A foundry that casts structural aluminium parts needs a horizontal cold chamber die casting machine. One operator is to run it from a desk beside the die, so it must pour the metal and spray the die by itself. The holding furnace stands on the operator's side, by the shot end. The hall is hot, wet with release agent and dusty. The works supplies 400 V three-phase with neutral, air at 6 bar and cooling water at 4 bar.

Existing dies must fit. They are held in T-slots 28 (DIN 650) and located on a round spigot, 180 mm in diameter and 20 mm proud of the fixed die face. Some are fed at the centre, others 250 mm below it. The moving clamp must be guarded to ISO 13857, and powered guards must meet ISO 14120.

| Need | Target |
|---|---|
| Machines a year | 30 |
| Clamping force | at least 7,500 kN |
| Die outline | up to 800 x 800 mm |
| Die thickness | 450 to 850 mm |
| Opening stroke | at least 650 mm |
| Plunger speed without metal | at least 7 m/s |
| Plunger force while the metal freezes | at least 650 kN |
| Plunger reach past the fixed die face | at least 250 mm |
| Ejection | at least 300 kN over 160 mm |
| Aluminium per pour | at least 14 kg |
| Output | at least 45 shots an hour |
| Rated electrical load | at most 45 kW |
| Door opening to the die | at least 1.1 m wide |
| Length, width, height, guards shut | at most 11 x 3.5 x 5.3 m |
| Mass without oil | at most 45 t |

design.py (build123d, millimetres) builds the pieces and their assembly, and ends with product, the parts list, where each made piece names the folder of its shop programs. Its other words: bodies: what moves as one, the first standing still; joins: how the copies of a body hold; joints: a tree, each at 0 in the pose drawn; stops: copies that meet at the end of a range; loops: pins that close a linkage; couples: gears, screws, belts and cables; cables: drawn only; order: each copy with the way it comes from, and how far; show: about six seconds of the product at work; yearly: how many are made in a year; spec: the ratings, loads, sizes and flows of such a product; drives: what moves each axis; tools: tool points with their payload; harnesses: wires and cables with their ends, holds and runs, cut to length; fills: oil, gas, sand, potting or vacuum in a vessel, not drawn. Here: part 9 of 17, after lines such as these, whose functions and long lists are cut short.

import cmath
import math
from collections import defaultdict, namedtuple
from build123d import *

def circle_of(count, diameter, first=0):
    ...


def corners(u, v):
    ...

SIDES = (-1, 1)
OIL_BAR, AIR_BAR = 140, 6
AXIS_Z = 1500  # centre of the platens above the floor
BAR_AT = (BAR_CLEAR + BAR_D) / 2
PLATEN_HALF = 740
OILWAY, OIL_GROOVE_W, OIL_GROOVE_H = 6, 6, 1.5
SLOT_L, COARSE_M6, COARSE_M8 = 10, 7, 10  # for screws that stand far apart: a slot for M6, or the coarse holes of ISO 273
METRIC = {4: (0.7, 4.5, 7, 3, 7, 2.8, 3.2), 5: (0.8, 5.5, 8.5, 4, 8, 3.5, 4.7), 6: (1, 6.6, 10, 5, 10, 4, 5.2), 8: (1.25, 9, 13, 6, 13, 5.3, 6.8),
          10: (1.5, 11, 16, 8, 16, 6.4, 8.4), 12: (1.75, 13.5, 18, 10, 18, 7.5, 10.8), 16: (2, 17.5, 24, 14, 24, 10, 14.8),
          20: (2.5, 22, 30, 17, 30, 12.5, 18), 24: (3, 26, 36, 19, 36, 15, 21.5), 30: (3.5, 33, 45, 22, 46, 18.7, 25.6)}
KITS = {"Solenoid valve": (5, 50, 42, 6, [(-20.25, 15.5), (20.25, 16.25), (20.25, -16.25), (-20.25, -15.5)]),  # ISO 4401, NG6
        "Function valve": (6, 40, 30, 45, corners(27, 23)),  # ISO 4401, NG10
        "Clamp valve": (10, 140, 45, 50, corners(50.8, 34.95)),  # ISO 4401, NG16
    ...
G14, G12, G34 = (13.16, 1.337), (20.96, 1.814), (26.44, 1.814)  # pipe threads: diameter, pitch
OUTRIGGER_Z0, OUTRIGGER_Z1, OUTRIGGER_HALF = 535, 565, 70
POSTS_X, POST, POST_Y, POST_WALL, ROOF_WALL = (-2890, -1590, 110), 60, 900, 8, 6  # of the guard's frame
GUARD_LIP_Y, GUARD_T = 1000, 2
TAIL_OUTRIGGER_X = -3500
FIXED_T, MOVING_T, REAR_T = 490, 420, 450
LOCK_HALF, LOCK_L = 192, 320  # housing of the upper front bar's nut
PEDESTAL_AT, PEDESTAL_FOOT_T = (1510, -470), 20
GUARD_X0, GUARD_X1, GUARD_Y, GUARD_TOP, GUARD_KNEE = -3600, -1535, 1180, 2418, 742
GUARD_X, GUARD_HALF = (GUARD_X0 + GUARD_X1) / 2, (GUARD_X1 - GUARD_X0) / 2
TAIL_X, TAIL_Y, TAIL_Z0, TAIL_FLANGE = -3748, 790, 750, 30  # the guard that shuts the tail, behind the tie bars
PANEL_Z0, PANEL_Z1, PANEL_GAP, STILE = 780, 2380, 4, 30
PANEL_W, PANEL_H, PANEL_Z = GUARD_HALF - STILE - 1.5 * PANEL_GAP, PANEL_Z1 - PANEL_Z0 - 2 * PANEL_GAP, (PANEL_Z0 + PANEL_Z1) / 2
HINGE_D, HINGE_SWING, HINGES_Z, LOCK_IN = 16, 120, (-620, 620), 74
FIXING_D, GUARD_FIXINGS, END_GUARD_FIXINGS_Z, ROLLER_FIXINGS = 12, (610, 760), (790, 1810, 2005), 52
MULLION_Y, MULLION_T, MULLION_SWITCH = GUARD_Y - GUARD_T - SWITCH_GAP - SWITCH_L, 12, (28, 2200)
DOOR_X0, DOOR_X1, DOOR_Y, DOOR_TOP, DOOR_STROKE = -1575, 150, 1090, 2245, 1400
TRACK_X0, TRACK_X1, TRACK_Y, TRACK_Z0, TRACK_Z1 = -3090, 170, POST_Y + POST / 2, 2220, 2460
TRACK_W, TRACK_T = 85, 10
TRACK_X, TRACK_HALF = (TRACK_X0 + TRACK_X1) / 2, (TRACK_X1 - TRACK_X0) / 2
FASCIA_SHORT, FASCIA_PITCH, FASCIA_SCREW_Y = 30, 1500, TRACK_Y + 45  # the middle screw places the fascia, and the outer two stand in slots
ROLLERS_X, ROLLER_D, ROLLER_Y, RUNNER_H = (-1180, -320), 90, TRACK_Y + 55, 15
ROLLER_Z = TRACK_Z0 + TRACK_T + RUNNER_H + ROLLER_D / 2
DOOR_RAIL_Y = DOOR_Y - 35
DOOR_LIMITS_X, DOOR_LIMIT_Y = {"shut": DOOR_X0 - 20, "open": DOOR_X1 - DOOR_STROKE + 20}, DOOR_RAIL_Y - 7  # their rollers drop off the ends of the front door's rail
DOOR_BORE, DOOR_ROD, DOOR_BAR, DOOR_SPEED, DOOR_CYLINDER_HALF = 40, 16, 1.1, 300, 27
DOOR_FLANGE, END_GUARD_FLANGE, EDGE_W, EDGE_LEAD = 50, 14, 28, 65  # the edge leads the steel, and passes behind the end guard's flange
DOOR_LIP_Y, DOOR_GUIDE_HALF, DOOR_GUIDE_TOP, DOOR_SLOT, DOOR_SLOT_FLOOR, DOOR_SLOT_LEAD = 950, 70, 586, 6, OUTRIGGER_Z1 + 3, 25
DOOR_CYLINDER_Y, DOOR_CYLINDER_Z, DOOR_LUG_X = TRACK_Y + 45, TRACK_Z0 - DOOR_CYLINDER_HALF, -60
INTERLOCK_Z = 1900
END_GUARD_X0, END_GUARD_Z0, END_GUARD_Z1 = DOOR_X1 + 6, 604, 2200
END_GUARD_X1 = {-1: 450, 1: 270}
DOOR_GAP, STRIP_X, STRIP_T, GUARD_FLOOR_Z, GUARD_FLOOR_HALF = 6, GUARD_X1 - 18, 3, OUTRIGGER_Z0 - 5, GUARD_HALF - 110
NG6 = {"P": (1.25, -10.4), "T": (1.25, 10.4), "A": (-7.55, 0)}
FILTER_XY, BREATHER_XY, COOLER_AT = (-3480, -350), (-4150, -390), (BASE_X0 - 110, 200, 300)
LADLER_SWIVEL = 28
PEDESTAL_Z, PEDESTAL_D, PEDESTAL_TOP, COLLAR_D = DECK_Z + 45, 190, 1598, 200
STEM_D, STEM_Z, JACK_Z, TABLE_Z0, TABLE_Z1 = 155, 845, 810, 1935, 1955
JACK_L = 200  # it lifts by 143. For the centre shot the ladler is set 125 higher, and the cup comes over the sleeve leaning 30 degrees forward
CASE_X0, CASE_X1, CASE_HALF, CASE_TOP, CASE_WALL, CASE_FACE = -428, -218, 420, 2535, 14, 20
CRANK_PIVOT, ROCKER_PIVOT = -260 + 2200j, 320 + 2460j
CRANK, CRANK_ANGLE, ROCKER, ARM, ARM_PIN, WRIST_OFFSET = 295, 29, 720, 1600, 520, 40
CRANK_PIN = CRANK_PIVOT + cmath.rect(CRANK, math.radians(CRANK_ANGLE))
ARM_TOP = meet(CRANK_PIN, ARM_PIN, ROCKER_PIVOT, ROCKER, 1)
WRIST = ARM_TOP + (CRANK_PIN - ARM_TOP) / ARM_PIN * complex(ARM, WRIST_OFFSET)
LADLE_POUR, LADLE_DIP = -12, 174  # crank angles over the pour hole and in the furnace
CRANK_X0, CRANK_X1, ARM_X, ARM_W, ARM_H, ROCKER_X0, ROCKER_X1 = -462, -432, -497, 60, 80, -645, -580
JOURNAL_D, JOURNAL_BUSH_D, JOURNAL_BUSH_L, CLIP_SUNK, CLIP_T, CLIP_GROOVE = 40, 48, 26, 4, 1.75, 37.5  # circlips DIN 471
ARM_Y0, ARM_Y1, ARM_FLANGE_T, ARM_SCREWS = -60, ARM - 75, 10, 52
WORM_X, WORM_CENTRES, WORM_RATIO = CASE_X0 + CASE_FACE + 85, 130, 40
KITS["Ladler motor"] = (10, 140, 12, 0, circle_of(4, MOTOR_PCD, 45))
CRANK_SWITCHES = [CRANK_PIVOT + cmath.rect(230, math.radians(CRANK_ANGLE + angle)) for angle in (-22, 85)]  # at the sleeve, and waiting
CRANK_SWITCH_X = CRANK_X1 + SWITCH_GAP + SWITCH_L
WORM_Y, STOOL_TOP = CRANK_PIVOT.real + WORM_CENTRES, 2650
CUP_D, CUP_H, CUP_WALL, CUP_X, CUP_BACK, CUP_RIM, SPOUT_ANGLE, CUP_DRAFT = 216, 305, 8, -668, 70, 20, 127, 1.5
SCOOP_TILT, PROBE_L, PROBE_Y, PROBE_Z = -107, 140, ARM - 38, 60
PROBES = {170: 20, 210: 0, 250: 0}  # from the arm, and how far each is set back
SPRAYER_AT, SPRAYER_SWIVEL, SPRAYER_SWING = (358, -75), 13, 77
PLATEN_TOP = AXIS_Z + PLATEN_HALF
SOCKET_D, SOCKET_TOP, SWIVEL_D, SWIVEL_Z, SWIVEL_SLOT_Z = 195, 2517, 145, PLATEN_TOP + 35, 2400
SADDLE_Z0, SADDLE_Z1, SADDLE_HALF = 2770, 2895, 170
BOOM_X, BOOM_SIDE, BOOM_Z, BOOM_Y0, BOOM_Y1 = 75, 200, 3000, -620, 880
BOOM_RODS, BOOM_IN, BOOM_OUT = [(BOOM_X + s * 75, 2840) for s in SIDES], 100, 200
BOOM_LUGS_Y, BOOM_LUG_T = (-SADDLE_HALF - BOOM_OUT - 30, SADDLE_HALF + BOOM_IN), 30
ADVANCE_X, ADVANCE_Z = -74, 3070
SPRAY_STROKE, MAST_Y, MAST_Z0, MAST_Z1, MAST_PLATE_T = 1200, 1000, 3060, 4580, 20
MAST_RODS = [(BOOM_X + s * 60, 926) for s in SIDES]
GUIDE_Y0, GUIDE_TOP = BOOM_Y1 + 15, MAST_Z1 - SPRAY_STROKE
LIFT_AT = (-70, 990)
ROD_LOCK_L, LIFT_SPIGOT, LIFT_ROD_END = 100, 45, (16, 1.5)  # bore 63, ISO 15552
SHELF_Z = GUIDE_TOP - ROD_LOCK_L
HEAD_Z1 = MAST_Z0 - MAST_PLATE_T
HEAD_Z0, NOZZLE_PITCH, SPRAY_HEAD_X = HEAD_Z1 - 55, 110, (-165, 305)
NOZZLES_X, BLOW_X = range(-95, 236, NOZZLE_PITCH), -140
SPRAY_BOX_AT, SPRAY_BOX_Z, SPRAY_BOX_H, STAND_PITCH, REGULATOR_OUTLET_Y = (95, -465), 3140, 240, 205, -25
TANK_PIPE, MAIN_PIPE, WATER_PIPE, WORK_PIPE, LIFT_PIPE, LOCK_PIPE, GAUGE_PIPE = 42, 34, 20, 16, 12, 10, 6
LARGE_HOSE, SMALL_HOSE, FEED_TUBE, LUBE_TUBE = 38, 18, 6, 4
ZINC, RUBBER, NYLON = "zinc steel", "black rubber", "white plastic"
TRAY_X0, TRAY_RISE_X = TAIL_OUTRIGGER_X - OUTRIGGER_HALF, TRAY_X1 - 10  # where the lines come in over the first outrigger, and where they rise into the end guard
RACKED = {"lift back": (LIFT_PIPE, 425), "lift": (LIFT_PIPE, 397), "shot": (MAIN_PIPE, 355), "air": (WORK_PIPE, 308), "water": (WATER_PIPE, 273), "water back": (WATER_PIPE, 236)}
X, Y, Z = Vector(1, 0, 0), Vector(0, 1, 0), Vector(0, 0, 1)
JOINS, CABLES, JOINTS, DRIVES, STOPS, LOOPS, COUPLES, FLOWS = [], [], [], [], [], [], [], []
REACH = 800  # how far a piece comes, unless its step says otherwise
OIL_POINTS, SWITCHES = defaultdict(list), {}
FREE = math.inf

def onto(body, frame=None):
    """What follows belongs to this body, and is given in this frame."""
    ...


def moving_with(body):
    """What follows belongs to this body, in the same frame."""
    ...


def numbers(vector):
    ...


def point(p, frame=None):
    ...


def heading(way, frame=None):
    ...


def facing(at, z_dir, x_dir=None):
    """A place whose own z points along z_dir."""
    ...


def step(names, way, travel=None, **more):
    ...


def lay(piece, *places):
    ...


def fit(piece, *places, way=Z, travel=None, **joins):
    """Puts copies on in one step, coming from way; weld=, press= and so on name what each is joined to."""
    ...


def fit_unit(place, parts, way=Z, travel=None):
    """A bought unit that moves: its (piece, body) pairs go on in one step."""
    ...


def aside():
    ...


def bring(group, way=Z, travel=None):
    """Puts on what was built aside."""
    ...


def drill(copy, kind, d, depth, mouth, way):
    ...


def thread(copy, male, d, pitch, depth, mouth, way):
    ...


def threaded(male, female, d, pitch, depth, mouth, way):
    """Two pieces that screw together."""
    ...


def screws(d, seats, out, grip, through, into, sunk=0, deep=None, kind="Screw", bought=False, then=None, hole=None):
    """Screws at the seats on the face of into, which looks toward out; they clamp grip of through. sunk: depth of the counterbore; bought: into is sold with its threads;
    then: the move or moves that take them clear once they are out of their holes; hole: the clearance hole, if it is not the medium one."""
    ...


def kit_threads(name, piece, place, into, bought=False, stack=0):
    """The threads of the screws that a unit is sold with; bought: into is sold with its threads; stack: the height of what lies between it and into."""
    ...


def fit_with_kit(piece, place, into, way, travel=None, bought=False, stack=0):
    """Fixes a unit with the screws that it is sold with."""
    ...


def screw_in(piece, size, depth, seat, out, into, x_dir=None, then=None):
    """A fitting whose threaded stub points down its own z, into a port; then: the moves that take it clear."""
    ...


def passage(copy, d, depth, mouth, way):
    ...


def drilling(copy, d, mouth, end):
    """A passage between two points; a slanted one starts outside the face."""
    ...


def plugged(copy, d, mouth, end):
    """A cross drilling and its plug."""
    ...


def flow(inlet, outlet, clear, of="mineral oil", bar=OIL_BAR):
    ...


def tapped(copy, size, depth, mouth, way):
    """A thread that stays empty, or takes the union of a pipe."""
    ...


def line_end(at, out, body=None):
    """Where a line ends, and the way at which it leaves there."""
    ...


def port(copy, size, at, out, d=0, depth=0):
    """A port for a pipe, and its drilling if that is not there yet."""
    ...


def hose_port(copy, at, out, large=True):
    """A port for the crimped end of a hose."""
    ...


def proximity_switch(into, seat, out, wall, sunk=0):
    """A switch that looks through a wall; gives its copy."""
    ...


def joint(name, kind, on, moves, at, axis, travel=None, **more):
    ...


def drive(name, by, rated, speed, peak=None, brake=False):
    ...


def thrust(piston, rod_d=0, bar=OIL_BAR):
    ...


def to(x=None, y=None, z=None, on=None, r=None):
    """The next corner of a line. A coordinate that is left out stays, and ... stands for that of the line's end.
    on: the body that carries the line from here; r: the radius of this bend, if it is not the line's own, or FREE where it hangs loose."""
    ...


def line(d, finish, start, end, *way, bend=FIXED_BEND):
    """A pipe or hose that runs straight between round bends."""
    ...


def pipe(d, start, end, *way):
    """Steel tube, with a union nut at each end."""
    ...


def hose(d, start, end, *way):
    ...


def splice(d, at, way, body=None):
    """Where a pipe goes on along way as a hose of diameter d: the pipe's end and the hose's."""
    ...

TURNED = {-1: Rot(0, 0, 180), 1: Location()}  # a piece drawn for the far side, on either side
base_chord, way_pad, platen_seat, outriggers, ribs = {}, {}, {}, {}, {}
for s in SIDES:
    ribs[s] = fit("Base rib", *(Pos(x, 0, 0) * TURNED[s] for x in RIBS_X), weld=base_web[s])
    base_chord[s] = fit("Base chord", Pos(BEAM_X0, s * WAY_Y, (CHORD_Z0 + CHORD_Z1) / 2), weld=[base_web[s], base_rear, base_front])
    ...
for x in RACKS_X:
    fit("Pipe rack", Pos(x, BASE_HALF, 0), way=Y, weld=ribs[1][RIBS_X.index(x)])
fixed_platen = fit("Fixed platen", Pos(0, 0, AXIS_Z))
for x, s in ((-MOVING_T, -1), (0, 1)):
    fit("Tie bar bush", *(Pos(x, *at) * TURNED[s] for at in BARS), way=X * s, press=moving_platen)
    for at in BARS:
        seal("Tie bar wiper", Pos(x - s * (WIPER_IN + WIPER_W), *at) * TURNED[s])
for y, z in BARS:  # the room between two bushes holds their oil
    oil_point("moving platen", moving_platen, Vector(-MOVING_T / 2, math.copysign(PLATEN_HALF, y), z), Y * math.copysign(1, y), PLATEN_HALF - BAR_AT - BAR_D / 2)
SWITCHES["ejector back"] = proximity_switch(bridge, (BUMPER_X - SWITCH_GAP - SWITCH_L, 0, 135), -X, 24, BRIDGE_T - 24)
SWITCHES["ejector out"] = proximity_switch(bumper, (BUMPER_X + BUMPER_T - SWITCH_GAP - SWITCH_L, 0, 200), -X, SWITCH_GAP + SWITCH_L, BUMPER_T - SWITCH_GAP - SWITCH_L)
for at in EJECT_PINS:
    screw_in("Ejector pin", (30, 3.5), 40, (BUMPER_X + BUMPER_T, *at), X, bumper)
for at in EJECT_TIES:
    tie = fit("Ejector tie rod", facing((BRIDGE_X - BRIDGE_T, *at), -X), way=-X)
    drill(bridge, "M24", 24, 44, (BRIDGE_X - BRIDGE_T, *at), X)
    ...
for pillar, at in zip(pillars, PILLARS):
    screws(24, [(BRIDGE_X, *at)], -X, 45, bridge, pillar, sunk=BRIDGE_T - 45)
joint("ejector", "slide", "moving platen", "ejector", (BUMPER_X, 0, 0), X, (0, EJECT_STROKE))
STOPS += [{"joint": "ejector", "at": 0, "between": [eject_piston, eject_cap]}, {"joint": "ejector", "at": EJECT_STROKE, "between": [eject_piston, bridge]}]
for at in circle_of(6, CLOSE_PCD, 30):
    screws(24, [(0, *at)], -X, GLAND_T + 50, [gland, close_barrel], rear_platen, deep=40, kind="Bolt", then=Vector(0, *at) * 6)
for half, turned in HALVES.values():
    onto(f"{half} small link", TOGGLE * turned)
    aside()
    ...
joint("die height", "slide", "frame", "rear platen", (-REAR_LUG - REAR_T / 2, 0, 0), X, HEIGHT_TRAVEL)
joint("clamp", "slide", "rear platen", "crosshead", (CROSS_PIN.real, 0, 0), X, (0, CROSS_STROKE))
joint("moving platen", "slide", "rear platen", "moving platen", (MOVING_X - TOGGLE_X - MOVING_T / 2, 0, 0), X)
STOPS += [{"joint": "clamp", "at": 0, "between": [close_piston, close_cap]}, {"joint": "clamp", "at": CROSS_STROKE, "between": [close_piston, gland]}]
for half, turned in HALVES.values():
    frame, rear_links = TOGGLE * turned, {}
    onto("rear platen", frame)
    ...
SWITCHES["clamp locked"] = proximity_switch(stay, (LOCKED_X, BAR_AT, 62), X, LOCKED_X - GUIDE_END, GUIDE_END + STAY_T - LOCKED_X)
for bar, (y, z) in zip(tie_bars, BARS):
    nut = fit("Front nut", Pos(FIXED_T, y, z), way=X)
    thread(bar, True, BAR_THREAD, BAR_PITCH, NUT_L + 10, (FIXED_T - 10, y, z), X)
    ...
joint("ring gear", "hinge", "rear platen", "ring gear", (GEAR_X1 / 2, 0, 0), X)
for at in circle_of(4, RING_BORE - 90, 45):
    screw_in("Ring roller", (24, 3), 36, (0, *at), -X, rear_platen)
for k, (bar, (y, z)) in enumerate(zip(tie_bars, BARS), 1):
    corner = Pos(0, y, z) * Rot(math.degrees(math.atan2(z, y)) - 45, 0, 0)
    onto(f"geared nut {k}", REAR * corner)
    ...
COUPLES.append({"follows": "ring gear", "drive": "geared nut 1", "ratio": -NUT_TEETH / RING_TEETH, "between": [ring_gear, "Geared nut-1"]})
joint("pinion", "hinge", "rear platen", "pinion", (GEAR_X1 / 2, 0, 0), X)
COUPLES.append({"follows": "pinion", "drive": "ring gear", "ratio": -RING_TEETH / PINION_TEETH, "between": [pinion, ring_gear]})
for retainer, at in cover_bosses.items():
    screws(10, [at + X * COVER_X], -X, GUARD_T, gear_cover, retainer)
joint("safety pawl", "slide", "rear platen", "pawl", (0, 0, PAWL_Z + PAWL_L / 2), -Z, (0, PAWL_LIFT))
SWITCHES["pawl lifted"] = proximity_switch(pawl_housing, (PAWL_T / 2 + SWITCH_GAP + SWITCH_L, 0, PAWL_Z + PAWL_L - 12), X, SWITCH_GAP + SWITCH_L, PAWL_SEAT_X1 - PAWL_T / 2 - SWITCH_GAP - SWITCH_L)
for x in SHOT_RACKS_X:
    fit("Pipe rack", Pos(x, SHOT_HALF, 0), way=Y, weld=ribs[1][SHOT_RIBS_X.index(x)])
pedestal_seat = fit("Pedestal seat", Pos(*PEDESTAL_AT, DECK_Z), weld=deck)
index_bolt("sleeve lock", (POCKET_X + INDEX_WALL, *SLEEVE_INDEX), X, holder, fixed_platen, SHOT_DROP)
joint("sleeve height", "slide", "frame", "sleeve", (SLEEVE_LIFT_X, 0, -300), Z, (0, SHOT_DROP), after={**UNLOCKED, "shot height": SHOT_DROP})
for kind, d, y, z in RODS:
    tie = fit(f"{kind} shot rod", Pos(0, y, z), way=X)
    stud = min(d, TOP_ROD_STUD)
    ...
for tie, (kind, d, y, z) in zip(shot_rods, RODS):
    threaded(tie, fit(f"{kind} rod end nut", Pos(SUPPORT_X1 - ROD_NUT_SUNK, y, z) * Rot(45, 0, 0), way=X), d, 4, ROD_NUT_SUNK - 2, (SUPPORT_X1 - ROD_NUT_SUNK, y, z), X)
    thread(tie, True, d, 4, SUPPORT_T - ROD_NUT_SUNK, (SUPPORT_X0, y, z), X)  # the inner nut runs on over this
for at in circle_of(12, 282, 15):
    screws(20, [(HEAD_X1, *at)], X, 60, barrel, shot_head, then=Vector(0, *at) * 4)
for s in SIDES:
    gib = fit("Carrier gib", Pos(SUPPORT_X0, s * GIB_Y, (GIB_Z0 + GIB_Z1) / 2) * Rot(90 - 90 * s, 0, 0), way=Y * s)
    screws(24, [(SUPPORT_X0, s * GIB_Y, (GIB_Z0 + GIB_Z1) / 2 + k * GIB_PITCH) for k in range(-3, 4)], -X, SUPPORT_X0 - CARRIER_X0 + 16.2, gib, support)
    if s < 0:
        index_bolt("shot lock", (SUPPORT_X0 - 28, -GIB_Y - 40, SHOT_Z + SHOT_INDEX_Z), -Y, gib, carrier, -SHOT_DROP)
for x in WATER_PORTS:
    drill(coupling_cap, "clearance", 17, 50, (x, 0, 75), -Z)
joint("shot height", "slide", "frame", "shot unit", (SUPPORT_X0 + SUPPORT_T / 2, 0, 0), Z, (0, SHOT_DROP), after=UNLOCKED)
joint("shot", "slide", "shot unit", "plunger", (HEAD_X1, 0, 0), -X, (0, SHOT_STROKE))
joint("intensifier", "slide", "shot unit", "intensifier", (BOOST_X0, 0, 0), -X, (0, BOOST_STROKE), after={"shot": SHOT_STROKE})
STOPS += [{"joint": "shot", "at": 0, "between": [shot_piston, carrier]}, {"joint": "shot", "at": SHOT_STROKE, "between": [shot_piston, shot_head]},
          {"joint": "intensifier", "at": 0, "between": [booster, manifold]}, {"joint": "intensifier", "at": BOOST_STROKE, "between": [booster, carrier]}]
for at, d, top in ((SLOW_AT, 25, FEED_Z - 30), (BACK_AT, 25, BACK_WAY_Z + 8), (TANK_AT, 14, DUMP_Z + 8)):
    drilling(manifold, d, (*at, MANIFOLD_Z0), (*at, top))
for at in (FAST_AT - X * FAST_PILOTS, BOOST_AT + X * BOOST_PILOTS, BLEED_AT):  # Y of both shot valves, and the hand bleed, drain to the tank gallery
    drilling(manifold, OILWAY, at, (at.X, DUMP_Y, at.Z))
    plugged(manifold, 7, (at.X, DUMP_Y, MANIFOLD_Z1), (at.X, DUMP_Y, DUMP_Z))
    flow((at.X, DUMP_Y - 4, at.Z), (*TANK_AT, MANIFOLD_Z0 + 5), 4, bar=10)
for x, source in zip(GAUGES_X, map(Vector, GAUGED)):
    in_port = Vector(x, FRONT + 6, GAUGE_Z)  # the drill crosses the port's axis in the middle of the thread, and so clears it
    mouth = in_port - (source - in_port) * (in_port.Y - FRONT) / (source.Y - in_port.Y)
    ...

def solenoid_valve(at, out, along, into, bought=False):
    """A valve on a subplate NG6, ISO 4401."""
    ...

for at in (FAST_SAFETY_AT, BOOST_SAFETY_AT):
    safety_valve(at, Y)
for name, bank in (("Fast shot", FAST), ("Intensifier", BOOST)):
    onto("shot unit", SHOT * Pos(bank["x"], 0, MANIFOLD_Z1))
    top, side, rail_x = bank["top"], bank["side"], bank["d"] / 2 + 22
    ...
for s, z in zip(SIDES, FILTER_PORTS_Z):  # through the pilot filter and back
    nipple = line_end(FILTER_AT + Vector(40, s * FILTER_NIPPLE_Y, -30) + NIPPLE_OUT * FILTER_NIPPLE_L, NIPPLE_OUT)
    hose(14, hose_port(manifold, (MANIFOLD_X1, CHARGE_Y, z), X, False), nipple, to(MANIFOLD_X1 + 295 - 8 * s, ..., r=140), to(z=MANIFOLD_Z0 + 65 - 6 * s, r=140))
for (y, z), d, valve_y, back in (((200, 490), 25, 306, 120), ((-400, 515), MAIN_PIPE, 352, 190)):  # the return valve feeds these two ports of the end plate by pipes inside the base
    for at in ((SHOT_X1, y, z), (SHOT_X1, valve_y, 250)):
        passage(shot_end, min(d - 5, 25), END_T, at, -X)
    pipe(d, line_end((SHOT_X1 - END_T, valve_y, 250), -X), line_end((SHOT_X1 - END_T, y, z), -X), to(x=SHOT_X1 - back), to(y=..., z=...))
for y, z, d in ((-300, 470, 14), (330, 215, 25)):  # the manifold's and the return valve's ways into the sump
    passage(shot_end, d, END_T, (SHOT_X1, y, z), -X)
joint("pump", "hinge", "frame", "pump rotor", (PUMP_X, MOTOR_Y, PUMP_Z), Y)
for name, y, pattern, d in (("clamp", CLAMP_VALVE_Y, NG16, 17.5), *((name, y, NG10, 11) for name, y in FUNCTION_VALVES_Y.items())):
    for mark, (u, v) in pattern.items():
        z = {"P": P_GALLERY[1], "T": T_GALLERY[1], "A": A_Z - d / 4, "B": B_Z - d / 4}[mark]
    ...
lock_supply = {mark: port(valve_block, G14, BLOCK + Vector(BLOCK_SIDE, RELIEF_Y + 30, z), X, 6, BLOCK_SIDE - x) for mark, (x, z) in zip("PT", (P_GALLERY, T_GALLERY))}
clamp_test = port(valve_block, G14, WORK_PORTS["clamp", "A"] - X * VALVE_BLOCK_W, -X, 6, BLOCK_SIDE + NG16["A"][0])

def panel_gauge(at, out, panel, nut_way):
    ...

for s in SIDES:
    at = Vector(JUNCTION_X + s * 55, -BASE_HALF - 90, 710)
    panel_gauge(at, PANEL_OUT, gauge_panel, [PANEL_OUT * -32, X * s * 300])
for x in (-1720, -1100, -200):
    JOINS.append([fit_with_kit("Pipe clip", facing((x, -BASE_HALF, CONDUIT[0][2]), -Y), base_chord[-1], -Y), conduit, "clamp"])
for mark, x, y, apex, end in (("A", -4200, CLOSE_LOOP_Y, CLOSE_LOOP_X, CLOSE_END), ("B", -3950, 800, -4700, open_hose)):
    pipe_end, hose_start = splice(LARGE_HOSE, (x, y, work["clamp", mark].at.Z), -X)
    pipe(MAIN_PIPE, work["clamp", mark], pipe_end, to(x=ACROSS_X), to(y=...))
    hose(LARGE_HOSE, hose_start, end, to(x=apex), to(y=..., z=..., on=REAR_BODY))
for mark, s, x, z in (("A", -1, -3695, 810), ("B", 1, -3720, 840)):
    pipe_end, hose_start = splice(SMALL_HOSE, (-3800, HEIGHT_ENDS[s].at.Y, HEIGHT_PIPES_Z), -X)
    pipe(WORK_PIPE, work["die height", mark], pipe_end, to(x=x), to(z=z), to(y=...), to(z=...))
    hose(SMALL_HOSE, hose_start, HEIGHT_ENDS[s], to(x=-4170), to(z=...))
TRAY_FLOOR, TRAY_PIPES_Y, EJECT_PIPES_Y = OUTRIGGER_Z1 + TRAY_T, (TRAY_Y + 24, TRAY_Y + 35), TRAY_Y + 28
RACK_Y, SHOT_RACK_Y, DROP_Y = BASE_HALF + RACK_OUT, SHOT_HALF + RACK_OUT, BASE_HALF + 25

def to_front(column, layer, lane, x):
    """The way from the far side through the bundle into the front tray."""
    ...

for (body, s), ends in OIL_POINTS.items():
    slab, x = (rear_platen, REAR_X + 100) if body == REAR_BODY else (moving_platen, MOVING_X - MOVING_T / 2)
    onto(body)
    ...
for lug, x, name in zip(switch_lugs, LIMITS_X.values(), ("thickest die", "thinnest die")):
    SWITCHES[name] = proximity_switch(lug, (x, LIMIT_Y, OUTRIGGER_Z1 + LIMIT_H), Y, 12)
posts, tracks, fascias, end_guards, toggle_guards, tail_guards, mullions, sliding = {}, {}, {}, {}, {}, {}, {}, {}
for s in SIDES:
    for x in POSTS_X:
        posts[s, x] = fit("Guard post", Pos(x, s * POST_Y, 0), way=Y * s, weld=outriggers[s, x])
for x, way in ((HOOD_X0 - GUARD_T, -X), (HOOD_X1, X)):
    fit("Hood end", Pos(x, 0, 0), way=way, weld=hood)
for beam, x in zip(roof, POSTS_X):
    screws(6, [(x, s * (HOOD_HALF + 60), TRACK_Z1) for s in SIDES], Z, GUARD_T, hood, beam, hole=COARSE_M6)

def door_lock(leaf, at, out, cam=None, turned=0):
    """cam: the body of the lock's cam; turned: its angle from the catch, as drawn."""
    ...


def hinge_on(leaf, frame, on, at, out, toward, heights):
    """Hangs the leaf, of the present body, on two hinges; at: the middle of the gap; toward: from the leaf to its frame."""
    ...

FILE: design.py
# Sliding doors
for s, name in ((-1, "front"), (1, "rear")):
    out, body = Y * s, f"{name} door"
    onto("frame")
    aside()
    tracks[s] = track = fit("Door track", Pos(TRACK_X, 0, 0) * TURNED[s])
    fit("Door runner", Pos(TRACK_X, s * ROLLER_Y, TRACK_Z0 + TRACK_T), way=out, weld=track)
    fit("Track end plate", Pos(TRACK_X1, s * (TRACK_Y + TRACK_W / 2), 0), way=X, weld=track)
    bring(f"{name} track", out)
    for x in POSTS_X:
        screws(8, [(x, s * TRACK_Y, z) for z in (TRACK_Z0 + 130, TRACK_Z1 - 45)], out, TRACK_T, track, posts[s, x], deep=10)
    onto(body)
    aside()
    door = fit(f"{name.title()} sliding door", Location())
    rail = fit("Door rail", Pos(0, s * (DOOR_RAIL_Y + 20), DOOR_TOP + 45), weld=door)
    lug = fit("Door lug", Pos(DOOR_LUG_X, s * (DOOR_Y - GUARD_T), DOOR_CYLINDER_Z) * Rot(90 + 90 * s, 0, 0), way=-out, weld=door)
    INTERLOCK = Pos(POSTS_X[2], s * TRACK_Y, INTERLOCK_Z) * Rot(90 - 90 * s, 0, 0)
    fit("Interlock tongue", INTERLOCK, way=-out, weld=door)
    for x in ROLLERS_X:
        drill(rail, "clearance", 25, 40, (x, s * DOOR_RAIL_Y, ROLLER_Z), out)
        for k in SIDES:
            drill(rail, "clearance", FIXING_D, 8, (x + k * ROLLER_FIXINGS, s * (DOOR_RAIL_Y + 40), ROLLER_Z), -out)
        boss = fit("Roller sleeve", facing((x, s * DOOR_RAIL_Y, ROLLER_Z), out), way=out, weld=rail)
        roller = fit("Door roller", facing((x, s * DOOR_RAIL_Y, ROLLER_Z), -out), way=-out)
        drill(boss, "M16", 16, 40, (x, s * DOOR_RAIL_Y, ROLLER_Z), out)
        threaded(roller, boss, 16, 2, 36, (x, s * DOOR_RAIL_Y, ROLLER_Z), out)
    pane = fit("Door window", Pos(0, s * (DOOR_Y - GUARD_T - 3), 0), way=-out, glue=door)
    handle = fit("Door handle", facing((0, s * DOOR_Y, 1428), out, Z), way=out)
    screws(8, [(0, s * DOOR_Y, 1428 + k * 160) for k in SIDES], -out, GUARD_T, door, handle, bought=True, deep=18)
    edge_y = s * (DOOR_Y - DOOR_FLANGE + 3 + EDGE_W / 2)
    edge = fit("Sensing edge", Pos(DOOR_X1, edge_y, 0), way=X)
    screws(6, [(DOOR_X1, edge_y, z) for z in (1000, 2000)], -X, GUARD_T, door, edge, bought=True, hole=COARSE_M6)
    strip = fit("Safety edge", facing((118, s * DOOR_Y, 1464), out, Z), way=out)
    screws(6, [(118, s * DOOR_Y, 1464 + k * 400) for k in SIDES], -out, GUARD_T, door, strip, bought=True, hole=COARSE_M6)
    switch = fit("Safety edge switch", facing((57, s * DOOR_Y, 1775), out), way=out)
    screws(6, [(57 - u, s * DOOR_Y, 1775) for u in (12, 72)], -out, GUARD_T, door, switch, bought=True)
    bring(body, [Z * 10, out * 800])
    onto("frame")
    air = fit_unit(Pos(TRACK_X0, s * DOOR_CYLINDER_Y, DOOR_CYLINDER_Z), [("Door cylinder", "frame"), ("Door cylinder rod", body)], way=-X, travel=3100)
    screws(8, [(TRACK_X0 + x, s * (TRACK_Y + 28), TRACK_Z0) for x in (20, DOOR_STROKE + 86)], Z, TRACK_T, track, air[0], bought=True, deep=10, hole=COARSE_M8)
    onto(body)
    screws(8, [(DOOR_LUG_X, s * DOOR_CYLINDER_Y, DOOR_CYLINDER_Z)], X, 10, lug, air[1], bought=True, then=-Z * 300)
    onto("frame")
    for x, way in zip(POSTS_X[1:], (-X, X)):  # the shut door is held at both lower corners
        guide = fit("Door guide", Pos(x, 0, 0) * TURNED[s], way=way, travel=300)
        screws(6, [(x + k * 35, s * (DOOR_LIP_Y + 11), OUTRIGGER_Z1) for k in SIDES], -Z, OUTRIGGER_Z1 - OUTRIGGER_Z0, outriggers[s, x], guide, deep=10)
    interlock = fit("Door interlock", INTERLOCK, way=X)
    screws(6, [(POSTS_X[2], s * TRACK_Y, INTERLOCK_Z + k * 70) for k in SIDES], out, 32, interlock, posts[s, POSTS_X[2]], sunk=10, then=X * 300)
    sliding[s] = door, lug, edge, switch, air[0], interlock
    joint(body, "slide", "frame", body, (sum(ROLLERS_X) / 2, s * ROLLER_Y, ROLLER_Z), -X, (0, DOOR_STROKE))
    drive(body, air, thrust(DOOR_BORE, DOOR_ROD, DOOR_BAR), DOOR_SPEED, peak=thrust(DOOR_BORE, bar=DOOR_BAR))
    fascias[s] = fit("Track fascia", Pos(TRACK_X, 0, 0) * TURNED[s] * Pos((1 - s) * FASCIA_SHORT / 2, 0, 0))
    screws(6, [(TRACK_X - FASCIA_SHORT / 2 + k * FASCIA_PITCH, s * FASCIA_SCREW_Y, TRACK_Z1) for k in (-1, 0, 1)], Z, 3, fascias[s], track)
    end_guards[s] = fit(f"{name.title()} end guard", Location(), way=[Z * 5, out * REACH])
    screws(8, [(END_GUARD_X1[s] + 21, s * PLATEN_HALF, z) for z in (900, 1420, 1780)], out, GUARD_T, end_guards[s], fixed_platen, deep=18)

    # Toggle guard with its two doors
    aside()
    mullion, leaves = fit("Door mullion", Pos(GUARD_X, 0, 0) * TURNED[s]), {}
    mullions[s] = mullion
    for k, which in zip(SIDES, ("tail", "middle")):
        body, lock_at = f"{name} {which} guard door", (GUARD_X + k * (LOCK_IN + PANEL_GAP / 2), s * GUARD_Y, PANEL_Z)
        onto(body)
        aside()
        leaf = fit("Guard door", facing((GUARD_X + k * (PANEL_W + PANEL_GAP) / 2, s * GUARD_Y, PANEL_Z), -out, X * k))
        leaves[k] = body, leaf, lock_at, door_lock(leaf, lock_at, out, f"{body} lock")
        bring(body, [Z * 40, out * 300])
    onto("frame")
    toggle_guards[s] = guard = fit("Toggle guard", Pos(GUARD_X, 0, 0) * TURNED[s], way=out, weld=mullion)
    fit("Closing strip", Pos(STRIP_X, 0, 0) * TURNED[s], way=-out, weld=guard)
    tail_guards[s] = fit(f"{name.title()} tail guard", Location(), way=out, weld=guard)
    for k, (body, leaf, lock_at, lock) in leaves.items():
        onto(body)
        hinge_on(leaf, guard, "frame", Vector(GUARD_X + k * (GUARD_HALF - STILE - PANEL_GAP / 2), s * GUARD_Y, PANEL_Z), out, X * k, HINGES_Z)
        JOINTS[-1]["after"] = {f"{body} lock": 90}
        joint(f"{body} lock", "hinge", body, f"{body} lock", lock_at, Y * -k, (0, 90), holds_by=lock)
        SWITCHES[body] = proximity_switch(mullion, (GUARD_X + k * MULLION_SWITCH[0], s * MULLION_Y, MULLION_SWITCH[1]), -out, MULLION_T)
    bring(f"{name} toggle guard", out)
    for x in (TAIL_OUTRIGGER_X, *POSTS_X[:2]):
        screws(8, [(x, s * (GUARD_LIP_Y - GUARD_T), (OUTRIGGER_Z0 + OUTRIGGER_Z1) / 2)], out, GUARD_T, guard, outriggers[s, x], deep=18)
    screws(6, [(x, s * (DOOR_RAIL_Y - 8), GUARD_TOP - GUARD_T) for x in (-2950, -1900)], Z, GUARD_T, guard, fascias[s])
for (name, x), ledge in zip(DOOR_LIMITS_X.items(), ([toggle_guards[-1]], [])):
    seat, lift = Vector(x, -DOOR_LIMIT_Y, GUARD_TOP - GUARD_T), GUARD_T * len(ledge)
    SWITCHES[f"door {name}"] = fit_with_kit("Door limit switch", Pos(seat + Z * lift), fascias[-1], Z, 150, stack=lift)
    for sheet in (fascias[-1], *ledge):
        drill(sheet, "cable hole", 16, 8, seat + Z * 3, -Z)
    for sheet in ledge:
        for u, v in KITS["Door limit switch"][4]:
            drill(sheet, "clearance", METRIC[6][1], 30 + lift, seat + Vector(u, v, 30 + lift), -Z)
for z in (1100, 2100):
    at = Vector(TAIL_X - TAIL_FLANGE + 12, 0, z)
    for s in SIDES:
        drill(tail_guards[s], "clearance", METRIC[10][1], GUARD_T, at, Y * s)
    fit("Screw M10x30", facing(at + Y * GUARD_T, Y), way=Y, travel=1400)
    fit("Nut M10", facing(at - Y * GUARD_T, -Y), way=-Y, travel=1400)
panel_gauge((300, -DOOR_Y, 1993), -Y, end_guards[-1], [Y * 32, Z * 1000])  # clamping pressure
end_lid = fit("End guard lid", Pos(0, 0, END_GUARD_Z1), travel=300, weld=end_guards[-1])
GUARD_BOX_AT = Vector(END_GUARD_X1[-1], -900, 1346)
terminal_box = fit("Guard terminal box", facing(GUARD_BOX_AT, X), way=X)
screws(6, [GUARD_BOX_AT + Y * 75 * k for k in SIDES], -X, GUARD_T, end_guards[-1], terminal_box, bought=True)

# Ladler: pedestal
onto("frame", Pos(*PEDESTAL_AT, 0))
aside()
pedestal = fit("Pedestal column", Location())
jack_plate = fit("Jack plate", Pos(0, 0, JACK_Z), way=-Z, weld=pedestal)
fit("Nut M24", facing((0, 0, JACK_Z), -Z), way=-Z)
screws(24, [(0, 0, JACK_Z)], -Z, JACK_L - STEM_Z + JACK_Z, [], jack_plate, deep=STEM_Z - JACK_Z, kind="Bolt", then=Z * -300)
pedestal_foot = fit("Pedestal foot", Pos(0, 0, PEDESTAL_Z), way=-Z, weld=pedestal)
fit("Pedestal gusset", *(Pos(0, 0, PEDESTAL_Z) * TURNED[s] for s in SIDES), way=-Y, weld=[pedestal, pedestal_foot])
bring("pedestal", [Z * 5, Y * -1000])
for s in SIDES:
    screws(16, [(s * 170, k * 105, PEDESTAL_Z - PEDESTAL_FOOT_T) for k in SIDES], Z, PEDESTAL_FOOT_T, pedestal_foot, pedestal_seat, deep=20, then=X * s * 60)
LADLER = Pos(*PEDESTAL_AT, 0) * Rot(0, 0, LADLER_SWIVEL)
onto("frame", LADLER)
aside()
stem = fit("Ladler stem", Location())
fit("Stem plug", Location(), way=-Z, weld=stem)
table = fit("Ladler table", Location(), weld=stem)
fit("Table gusset", Location(), way=-Y, weld=[stem, table])
bring("ladler stem", Z, 1500)
onto("frame", Pos(*PEDESTAL_AT, 0))
for out, d, z in ((X, COLLAR_D, PEDESTAL_TOP - 22), (-X, COLLAR_D, PEDESTAL_TOP - 22), (-X, PEDESTAL_D, 1310), *((way, PEDESTAL_D, z) for way in (-Y, X) for z in (1310, 1062))):  # set screws
    screws(16, [out * d / 2 + Z * z], out, 40 - (d - STEM_D) / 2, [], pedestal, deep=(d - STEM_D) / 2, then=None if out.Y else Y * -400)


def swung(a, b, x=0):
    """The place of a link of the ladler whose origin is at a and whose own y points to b."""
    return Pos(x, a.real, a.imag) * Rot(math.degrees(cmath.phase(b - a)), 0, 0)


def pivot(at, x=0):
    return Vector(x, at.real, at.imag)


# Ladler: drive
onto("frame", LADLER)
aside()
ladler_case = fit("Ladler case", Location())
reducer = lay("Ladler reducer", Pos(pivot(CRANK_PIVOT, WORM_X)))
moving_with("ladle crank")
reducer += lay("Ladler reducer wheel", swung(CRANK_PIVOT, CRANK_PIN, WORM_X))
moving_with("ladler worm")
reducer += lay("Ladler reducer worm", Pos(WORM_X, WORM_Y, CRANK_PIVOT.imag))
step(reducer, X)
fit("Worm coupling", Pos(WORM_X, WORM_Y, 0))
moving_with("frame")
screws(10, [pivot(CRANK_PIVOT, CASE_X0 + CASE_FACE) + Vector(0, *at) for at in corners(95, 105)], -X, 9, ladler_case, reducer[0], sunk=11, bought=True)
stool = fit("Motor stool", Pos(WORM_X, WORM_Y, 0))
ladler_motor = fit_unit(Pos(WORM_X, WORM_Y, STOOL_TOP), [("Ladler motor", "frame"), ("Ladler motor shaft", "ladler worm")])
kit_threads(ladler_motor[0], "Ladler motor", Pos(WORM_X, WORM_Y, STOOL_TOP), ladler_case, stack=STOOL_TOP - CASE_TOP)
for u, v in KITS["Ladler motor"][4]:
    drill(stool, "clearance", METRIC[10][1], STOOL_TOP - CASE_TOP, (WORM_X + u, WORM_Y + v, STOOL_TOP), -Z)

crank_switches = [proximity_switch(ladler_case, pivot(at, CRANK_SWITCH_X), X, CRANK_SWITCH_X - CASE_X0) for at in CRANK_SWITCHES]  # they prove the encoder's reading
side_box = fit_with_kit("Ladler side box", facing((CASE_X1, 0, 2301), X), ladler_case, X)
axle = fit("Rocker axle", Pos(pivot(ROCKER_PIVOT)), way=-X)
screws(10, [pivot(ROCKER_PIVOT, CASE_X0) + Vector(0, *at) for at in circle_of(4, 124, 45)], -X, 14, axle, ladler_case)

# Ladler: arm, wrist and cup
ARM_PLACE = swung(ARM_TOP, CRANK_PIN, ARM_X)
onto("ladle arm", LADLER * ARM_PLACE)
aside()
arm = fit("Ladle arm", Location())
arm_flanges = [fit("Arm flange", Pos(0, y, 0), way=way, weld=arm) for y, way in ((ARM_Y0 - ARM_FLANGE_T, -Y), (ARM_Y1, Y))]
rocker_pin = fit("Arm rocker pin", Pos(-ARM_X, 0, 0), way=-X, weld=arm)
crank_pin = fit("Arm crank pin", Pos(-ARM_X, ARM_PIN, 0), way=X, weld=arm)
wrist = lay("Wrist gearbox", Pos(0, ARM, 0))
moving_with("tilt shaft")
wrist += lay("Wrist worm", Pos(0, ARM, 0))
onto("ladle cup", LADLER)
wrist += lay("Wrist wheel", Pos(pivot(WRIST, ARM_X)))
onto("ladle arm", LADLER * ARM_PLACE)
step(wrist, Y)
screws(8, [(0, ARM_Y1 + ARM_FLANGE_T, s * ARM_SCREWS) for s in SIDES], -Y, ARM_FLANGE_T, arm_flanges[1], wrist[0], bought=True, deep=10, then=X * 300)
moving_with("tilt shaft")
fit("Tilt shaft", Location(), way=-Y, travel=1700)
moving_with("ladle arm")
tilt_motor = fit_unit(Pos(0, ARM_Y0 - ARM_FLANGE_T, 0), [("Tilt motor", "ladle arm"), ("Tilt motor shaft", "tilt shaft")], way=-Y)
screws(8, [(0, ARM_Y0 - ARM_FLANGE_T, s * ARM_SCREWS) for s in SIDES], Y, ARM_FLANGE_T, arm_flanges[0], tilt_motor[0], bought=True, deep=10, then=X * 300)
probe_bracket = fit("Probe bracket", Pos(39, PROBE_Y, PROBE_Z), way=X)
screws(6, [(39, ARM + y, PROBE_Z) for y in (-10, 25)], X, 5, probe_bracket, wrist[0], bought=True, deep=7)
for x, rise in PROBES.items():
    at = Vector(x, PROBE_Y, PROBE_Z)
    if rise:
        fit("Nut M10", facing(at, -Y), way=Z, travel=300)
    probe = fit("Level probe", facing(at - Y * rise, -Y), way=[Y * (-PROBE_L - 5), Z * 300])
    drill(probe_bracket, "M10", 10, 5, at, Y)
    thread(probe_bracket, False, 10, 1.5, 5, at, Y)
    thread(probe, True, 10, 1.5, 30, at - Y * rise, Y)
onto("ladle crank", LADLER)
aside()
crank = fit("Ladle crank", swung(CRANK_PIVOT, CRANK_PIN))
fit("Plain bush", facing(pivot(CRANK_PIN, CRANK_X0), X), way=-X, press=crank)
bring("ladle crank", X)
moving_with("ladle arm")
fit("Circlip", facing(pivot(CRANK_PIN, CRANK_X1 - CLIP_SUNK + 0.1), X), way=X, snap=crank_pin)
bring("ladle arm", -X)
moving_with("ladle crank")
fit("Circlip", facing(pivot(CRANK_PIVOT, CRANK_X0 + CLIP_SUNK), -X), way=-X, snap=reducer[1])
moving_with("ladle rocker")
aside()
rocker = fit("Ladle rocker", swung(ROCKER_PIVOT, ARM_TOP))
for x, way in ((ROCKER_X0 + CLIP_SUNK, -X), (ROCKER_X1, X)):
    fit("Plain bush", *(facing(pivot(at, x), -way) for at in (ROCKER_PIVOT, ARM_TOP)), way=way, press=rocker)
bring("ladle rocker", -X)
for body, at, stub in (("frame", ROCKER_PIVOT, axle), ("ladle arm", ARM_TOP, rocker_pin)):
    moving_with(body)
    fit("Circlip", facing(pivot(at, ROCKER_X0 + CLIP_SUNK - 0.1), -X), way=-X, snap=stub)
moving_with("frame")
bring("ladler head", [Z * 10, Y * -2200])
screws(16, [(WORM_X + u, v, TABLE_Z1) for u, v in corners(65, 240)], -Z, TABLE_Z1 - TABLE_Z0, table, ladler_case, deep=20, then=[Z * -150, Y * -900])
moving_with("ladle cup")
cup = fit("Ladle cup", Pos(pivot(WRIST - CUP_BACK, CUP_X)), way=[X * -36, Z * 90, Y * -1500])
drill(cup, "seat", 20, 34, pivot(WRIST, ARM_X - 43), -X)
screws(8, [pivot(WRIST, ARM_X - 60) + Z * 8], Z, CUP_RIM - 8, cup, wrist[2], bought=True, deep=8, then=Y * -1500)
joint("ladle", "hinge", "frame", "ladle crank", pivot(CRANK_PIVOT, CRANK_X1), X, (LADLE_POUR, LADLE_DIP))
joint("ladler worm", "hinge", "frame", "ladler worm", (WORM_X, WORM_Y, CRANK_PIVOT.imag), Z)
joint("ladle arm", "hinge", "ladle crank", "ladle arm", pivot(CRANK_PIN, CRANK_X0 + 13), X)
joint("ladle rocker", "hinge", "frame", "ladle rocker", pivot(ROCKER_PIVOT, ROCKER_X1 - 30), X)
joint("ladle tilt", "hinge", "ladle arm", "ladle cup", pivot(WRIST, ARM_X), -X, (-110, 110), after={"ladle": 90})
LOOPS.append({"between": ["ladle arm", "ladle rocker"], "at": numbers(point(pivot(ARM_TOP, ROCKER_X1 - 30))), "axis": numbers(heading(X))})
COUPLES += [{"follows": "ladler worm", "drive": "ladle", "ratio": WORM_RATIO, "between": [reducer[2], reducer[1]], "unit": True},
            {"follows": "tilt shaft", "drive": "ladle tilt", "ratio": WORM_RATIO, "between": wrist[1:], "unit": True}]
drive("ladle", ladler_motor[:2], 465, 60, peak=900, brake=True)
drive("ladle tilt", tilt_motor, 45, 90, peak=90, brake=True)
onto("ladle arm", LADLER * ARM_PLACE)
joint("tilt shaft", "hinge", "ladle arm", "tilt shaft", (0, ARM / 2, 0), Y)

# Die sprayer
onto("frame", Pos(*SPRAYER_AT, 0))
socket = fit("Sprayer socket", Location())
screws(16, [(*at, PLATEN_TOP) for at in corners(100, 100)], Z, 25, socket, fixed_platen, deep=35)
SPRAYER = Pos(*SPRAYER_AT, 0) * Rot(0, 0, SPRAYER_SWIVEL)
onto("sprayer column", SPRAYER)
aside()
column = fit("Sprayer column", Location())
saddle = fit("Sprayer saddle", Location(), weld=column)
advance_post = fit("Advance post", Pos(ADVANCE_X, SADDLE_HALF - 30, 0), weld=saddle)
for s in SIDES:
    fit("Plain bush", *(facing((x, s * SADDLE_HALF, z), Y * -s) for x, z in BOOM_RODS), way=Y * s, press=saddle)
bring("sprayer column")
onto("frame", SPRAYER)
SOCKET_WALL = (SOCKET_D - SWIVEL_D) / 2
stop_screw = screws(16, [(SOCKET_D / 2, 0, SWIVEL_SLOT_Z)], X, 1, [], socket, deep=39, then=Y * -1500)
swivel_clamp = screws(16, [(0, -SOCKET_D / 2, SOCKET_TOP - 40)], -Y, 40 - SOCKET_WALL, [], socket, deep=SOCKET_WALL)
joint("sprayer swivel", "hinge", "frame", "sprayer column", (0, 0, SWIVEL_SLOT_Z), Z, (0, SPRAYER_SWING), holds_by=[swivel_clamp, column])
STOPS += [{"joint": "sprayer swivel", "at": at, "between": [stop_screw, column]} for at in (0, SPRAYER_SWING)]
onto("sprayer boom", SPRAYER)
aside()
boom = fit("Boom", Pos(BOOM_X, 0, BOOM_Z))
boom_cap = fit("Boom cap", Pos(BOOM_X, BOOM_Y0, BOOM_Z), way=-Y, weld=boom)
boom_lugs = fit("Boom lug", *(Pos(0, y, 0) for y in BOOM_LUGS_Y), way=-Z, weld=boom)
head_plate = fit("Boom head plate", Location(), way=Y, weld=boom)
shelf = fit("Cylinder shelf", Location(), way=Y, weld=head_plate)
drill(shelf, "clearance", LIFT_SPIGOT, 25, (*LIFT_AT, SHELF_Z), -Z)
box_stand = fit("Spray box stand", Pos(BOOM_X, SPRAY_BOX_AT[1], (SPRAY_BOX_Z + BOOM_Z + BOOM_SIDE / 2) / 2), weld=boom)
aside()
mast_guide = fit("Mast guide", Location())
for z, way in ((MAST_Z0, -Z), (GUIDE_TOP, Z)):
    fit("Plain bush", *(facing((*at, z), -way) for at in MAST_RODS), way=way, press=mast_guide)
bring("mast guide", Y)
screws(10, [(BOOM_X + s * 25, GUIDE_Y0, z) for s in SIDES for z in (3180, 3330)], -Y, 15, head_plate, mast_guide, then=Z * 400)
bring("sprayer boom")
for boom_rod, (x, z) in zip(fit("Boom rod", *(Pos(x, 0, z) for x, z in BOOM_RODS), way=-Y, travel=1000), BOOM_RODS):
    screws(8, [(x, BOOM_LUGS_Y[0] + BOOM_LUG_T / 2, z - 18)], -Z, 17, boom_lugs[0], boom_rod, deep=18, then=Y * -1500)
    drill(boom_rod, "spot face", 10, 3, (x, BOOM_LUGS_Y[0] + BOOM_LUG_T / 2, z - 21), Z)
advance = fit_unit(Pos(ADVANCE_X, 0, ADVANCE_Z), [("Advance actuator", "sprayer boom"), ("Advance actuator rod", "sprayer column")], way=-X)
screws(8, [(BOOM_X - BOOM_SIDE / 2, y, ADVANCE_Z - 50) for y in (-480, -180)], -X, 10, advance[0], boom, deep=10)
moving_with("sprayer column")
screws(12, [(ADVANCE_X, SADDLE_HALF - 30, ADVANCE_Z)], Y, 25, advance_post, advance[1], bought=True, deep=25, then=X * -400)
joint("sprayer advance", "slide", "sprayer column", "sprayer boom", (BOOM_X, 0, BOOM_RODS[0][1]), Y, (-BOOM_IN, BOOM_OUT))
drive("sprayer advance", advance, 3000, 15, brake=True)
onto("spray mast", SPRAYER)
aside()
mast = fit("Mast", Pos(BOOM_X, MAST_Y, 0))
mast_foot = fit("Mast foot", Location(), way=-Z, weld=mast)
fit("Mast cap", Location(), weld=mast)
bring("spray mast", Y)
for mast_rod, at in zip(fit("Mast rod", *(Pos(*at, 0) for at in MAST_RODS), travel=1700), MAST_RODS):
    screws(12, [(*at, MAST_Z0)], -Z, MAST_PLATE_T - 8, mast_foot, mast_rod, sunk=8, then=Y * 600)
spray_lift = fit_unit(Pos(*LIFT_AT, GUIDE_TOP), [("Spray cylinder", "sprayer boom"), ("Spray cylinder rod", "spray mast")], travel=1800)
drill(mast_foot, "port", LIFT_ROD_END[0], MAST_PLATE_T, (*LIFT_AT, MAST_Z0), -Z)
threaded(spray_lift[1], mast_foot, *LIFT_ROD_END, 18, (*LIFT_AT, MAST_Z0), -Z)
aside()
spray_head = fit("Spray head", Location())
GALLERY_Z, SPRAY_INLETS = HEAD_Z0 + 24, [(195 + 39 * k, MAST_Y + 38 - 38 * k) for k in range(3)]
for s in SIDES:
    for x in NOZZLES_X:
        screw_in("Spray tube", G14, 10, (x, MAST_Y + s * 35, HEAD_Z0), -Z, spray_head, x_dir=X * -s)
        drilling(spray_head, OILWAY, (x, MAST_Y + s * 35, HEAD_Z0), (x, MAST_Y + s * 35, GALLERY_Z))
    plugged(spray_head, 10, (SPRAY_HEAD_X[1], MAST_Y + s * 35, GALLERY_Z), (BLOW_X - 6, MAST_Y + s * 35, GALLERY_Z))
    drilling(spray_head, 9, (BLOW_X, MAST_Y + s * 35, HEAD_Z1), (BLOW_X, MAST_Y + s * 35, GALLERY_Z + 1))
plugged(spray_head, 8, (SPRAY_INLETS[1][0], MAST_Y + 60, GALLERY_Z), (SPRAY_INLETS[1][0], MAST_Y - 35, GALLERY_Z))  # the release agent joins the air of both rows
for x, y in SPRAY_INLETS:
    drilling(spray_head, 9, (x, y, HEAD_Z1), (x, y, GALLERY_Z + 1))
flow((*SPRAY_INLETS[0], HEAD_Z1 + 110), (NOZZLES_X[0], MAST_Y + 35, HEAD_Z0 - 20), 5, "air", AIR_BAR)
bring("spray head", Y)
screws(10, [(BOOM_X + s * 35, MAST_Y, HEAD_Z1) for s in SIDES], -Z, 13, spray_head, mast_foot, sunk=42, then=[Z * -20, X * 450])
joint("sprayer lift", "slide", "sprayer boom", "spray mast", (BOOM_X, MAST_RODS[0][1], GUIDE_TOP - 180), -Z, (0, SPRAY_STROKE), after={"sprayer swivel": SPRAYER_SWING})
drive("sprayer lift", spray_lift, thrust(63, 20, AIR_BAR), 800, brake=True)
onto("sprayer boom", SPRAYER)
screws(8, [(LIFT_AT[0] + u, LIFT_AT[1] + v, SHELF_Z) for u, v in corners(28.25, 28.25)], -Z, 25, shelf, spray_lift[0], bought=True, then=X * -600)
spray_box = fit_with_kit("Spray valve box", Pos(*SPRAY_BOX_AT, SPRAY_BOX_Z), box_stand, Z)
SPRAY_VALVES = [(Vector(BOOM_X - 48, BOOM_Y0 - 12, 2985), -Y, boom_cap), (Vector(BOOM_X + BOOM_SIDE / 2, -560, 2975), X, boom), (Vector(BOOM_X + BOOM_SIDE / 2, -440, 2975), X, boom)]
SPRAY_FEEDS = []
for at, out, wall in SPRAY_VALVES:
    fit_with_kit("Spray valve", facing(at, out, Z.cross(out)), wall, out)
    SPRAY_FEEDS.append(line_end(at + out * 28 - Z * 95, -Z))
    if out == X:  # on to the valve box
        pipe(WORK_PIPE, line_end(at + out * 28 + Z * 60, Z), line_end((at.X + 28, at.Y, SPRAY_BOX_Z), -Z))
    else:
        pipe(LIFT_PIPE, line_end(at + Vector(48, -28, 40), X), line_end((BOOM_X + 150, SPRAY_BOX_AT[1] - 122, SPRAY_BOX_Z), -Z), to(x=...), to(y=..., z=SPRAY_BOX_Z - 45))
STAND = Pos(SPRAY_BOX_AT[0] + 42, SPRAY_BOX_AT[1] + 15, SPRAY_BOX_Z + SPRAY_BOX_H)
onto("sprayer boom", SPRAYER * STAND)
stand_foot = fit("Hose stand foot", Location())
screws(6, [(s * 50, 0, 0) for s in SIDES], Z, 6, stand_foot, spray_box, bought=True, deep=6)
stand_posts = fit("Hose stand post", *(Pos(s * STAND_PITCH / 2, 0, 0) for s in SIDES), weld=stand_foot)
fit("Hose stand bar", Location(), weld=stand_posts)
for s, post in zip(SIDES, stand_posts):
    x = s * STAND_PITCH / 2
    screw_in("Spray regulator", G14, 12, (x, 0, 420), Z, post)
    line(16, RUBBER, line_end((x, REGULATOR_OUTLET_Y, 420), -Z), line_end((-x, -58 + 16 * s, 0), Z), to(z=380), to(y=..., z=290), to(z=60 + 35 * s), to(x=..., z=240 + 35 * s))  # rubber hoses, across to the box
onto("sprayer boom", SPRAYER)
box_back = lambda x, z: line_end((x, SPRAY_BOX_AT[1] + 135, SPRAY_BOX_Z + z), Y, "sprayer boom")
moving_with("spray mast")
for k, (x, y) in enumerate(SPRAY_INLETS):  # air, release agent and air, in soft hoses over the top of the mast to the head
    top = MAST_Z1 + 160 - 15 * k
    hose(26, box_back(150 + 35 * k, 60), hose_port(spray_head, (x, y, HEAD_Z1), Z, False), to(y=330, z=SPRAY_BOX_Z + 80), to(y=600, z=SPRAY_BOX_Z + 250, r=FREE), to(x - 10, y - 290, top, on="spray mast", r=FREE), to(..., ..., r=140))
for s in SIDES:  # air that blows the die dry, in standing loops that sink with the head
    hose(LARGE_HOSE, box_back(60 - 22 * s, 60), hose_port(spray_head, (BLOW_X, MAST_Y + s * 35, HEAD_Z1), Z), to(y=420), to(z=4300, r=190), to(-15 - 22 * s, 830, r=190), to(x=BLOW_X - 25 - 25 * s, z=3750), to(..., ..., 3400, on="spray mast"))
# Water, air and release agent come up the far side of the fixed platen, and hang in loops for the boom's swing
onto("frame")
SPRAY_MAINS = {}
for (name, x), feed in zip((("water", 422), ("agent", 486), ("air", 456)), SPRAY_FEEDS):
    SPRAY_MAINS[name], hose_start = splice(SMALL_HOSE, (x, 600, PLATEN_TOP + 45), -Y)
    hose(SMALL_HOSE, hose_start, feed, to(y=450), to(x + 100, 0, 2560, on="sprayer boom"), to(feed.at.X, feed.at.Y + 50, 2320))

# Fittings at the fixed platen
onto("frame")
LOCK_SIDE = Vector(FIXED_T + 155, -BAR_AT - LOCK_HALF, AXIS_Z + BAR_AT)
for x, z in ((65, -160), (65, 160), (110, 75)):  # spare threads in the housing's side
    tapped(bar_lock, (12, METRIC[12][0]), 10, LOCK_SIDE + Vector(x, 0, z), Y)
lock_valves = fit("Bar lock valve block", facing(LOCK_SIDE, -Y), way=-Y)
screws(12, [LOCK_SIDE + Vector(-35, 0, 140 * s) for s in SIDES], -Y, 35, lock_valves, bar_lock, sunk=25)
LOCK_VALVE_AT = LOCK_SIDE + Vector(15, -60, 10)
solenoid_valve(LOCK_VALVE_AT, -Y, -Z, lock_valves)
lock_ports = {}
for mark, (u, v) in NG6.items():
    at, out, end = LOCK_VALVE_AT + Vector(v, 0, -u), *((Z, 182) if mark == "A" else (-Z, -172))
    passage(lock_valves, 7, 34, at, Y)
    lock_ports[mark] = port(lock_valves, G14, Vector(at.X, at.Y + 30, LOCK_SIDE.Z + end), out, 6, abs(LOCK_SIDE.Z + end - at.Z) + 2)
pipe(LOCK_PIPE, lock_ports["A"], lock_port, to(z=lock_port.at.Z + 48), to(..., ...))
for mark, y, x, z in zip("PT", TRAY_PIPES_Y, (-3725, -3750), (1825, 1805)):  # from the valve block along the front tray, and up inside the end guard
    end, rise = lock_ports[mark], z - 1450
    drill(end_guards[-1], "cable hole", LOCK_PIPE + 4, GUARD_T, (END_GUARD_X1[-1], end.at.Y, z), -X)
    pipe(LOCK_PIPE, lock_supply[mark], end, to(x=x), to(y=-310, z=680), to(y=-y), to(x=TRAY_X0 + 30, z=TRAY_FLOOR + LOCK_PIPE / 2), to(x=TRAY_RISE_X), to(z=650), to(x=730 - rise), to(y=..., z=760), to(z=z), to(x=...))
pipe(GAUGE_PIPE, clamp_test, line_end((300, 28 - DOOR_Y, 1993), Y), *to_front(1, 4, 3, TRAY_RISE_X)[1:], to(z=675), to(x=300), to(y=-1020, z=860), to(z=...))  # clamping pressure
WATER_AT = Vector(400, PLATEN_HALF, AXIS_Z)
water_manifold = fit("Water manifold", facing(WATER_AT, Y), way=Y)  # the works' water and the die's hoses are coupled here
screws(8, [WATER_AT + Z * 216 * s for s in SIDES], Y, 12, water_manifold, fixed_platen, deep=23)
for s, name in zip(SIDES, ("water", "water back")):  # to the oil cooler and back
    z = RACKED[name][1]
    pipe(WATER_PIPE, line_end(WATER_AT + Vector(s * 22, 32, -200), -Z), line_end((COOLER_AT[0] - s * 35, COOLER_AT[1] + 420, z), Y), to(z=1200), to(y=DROP_Y, z=1100), to(z=z), to(200, RACK_Y), to(x=...))
pipe(WORK_PIPE, line_end(WATER_AT + Vector(22, 32, 200), Z), SPRAY_MAINS["water"], to(z=...))
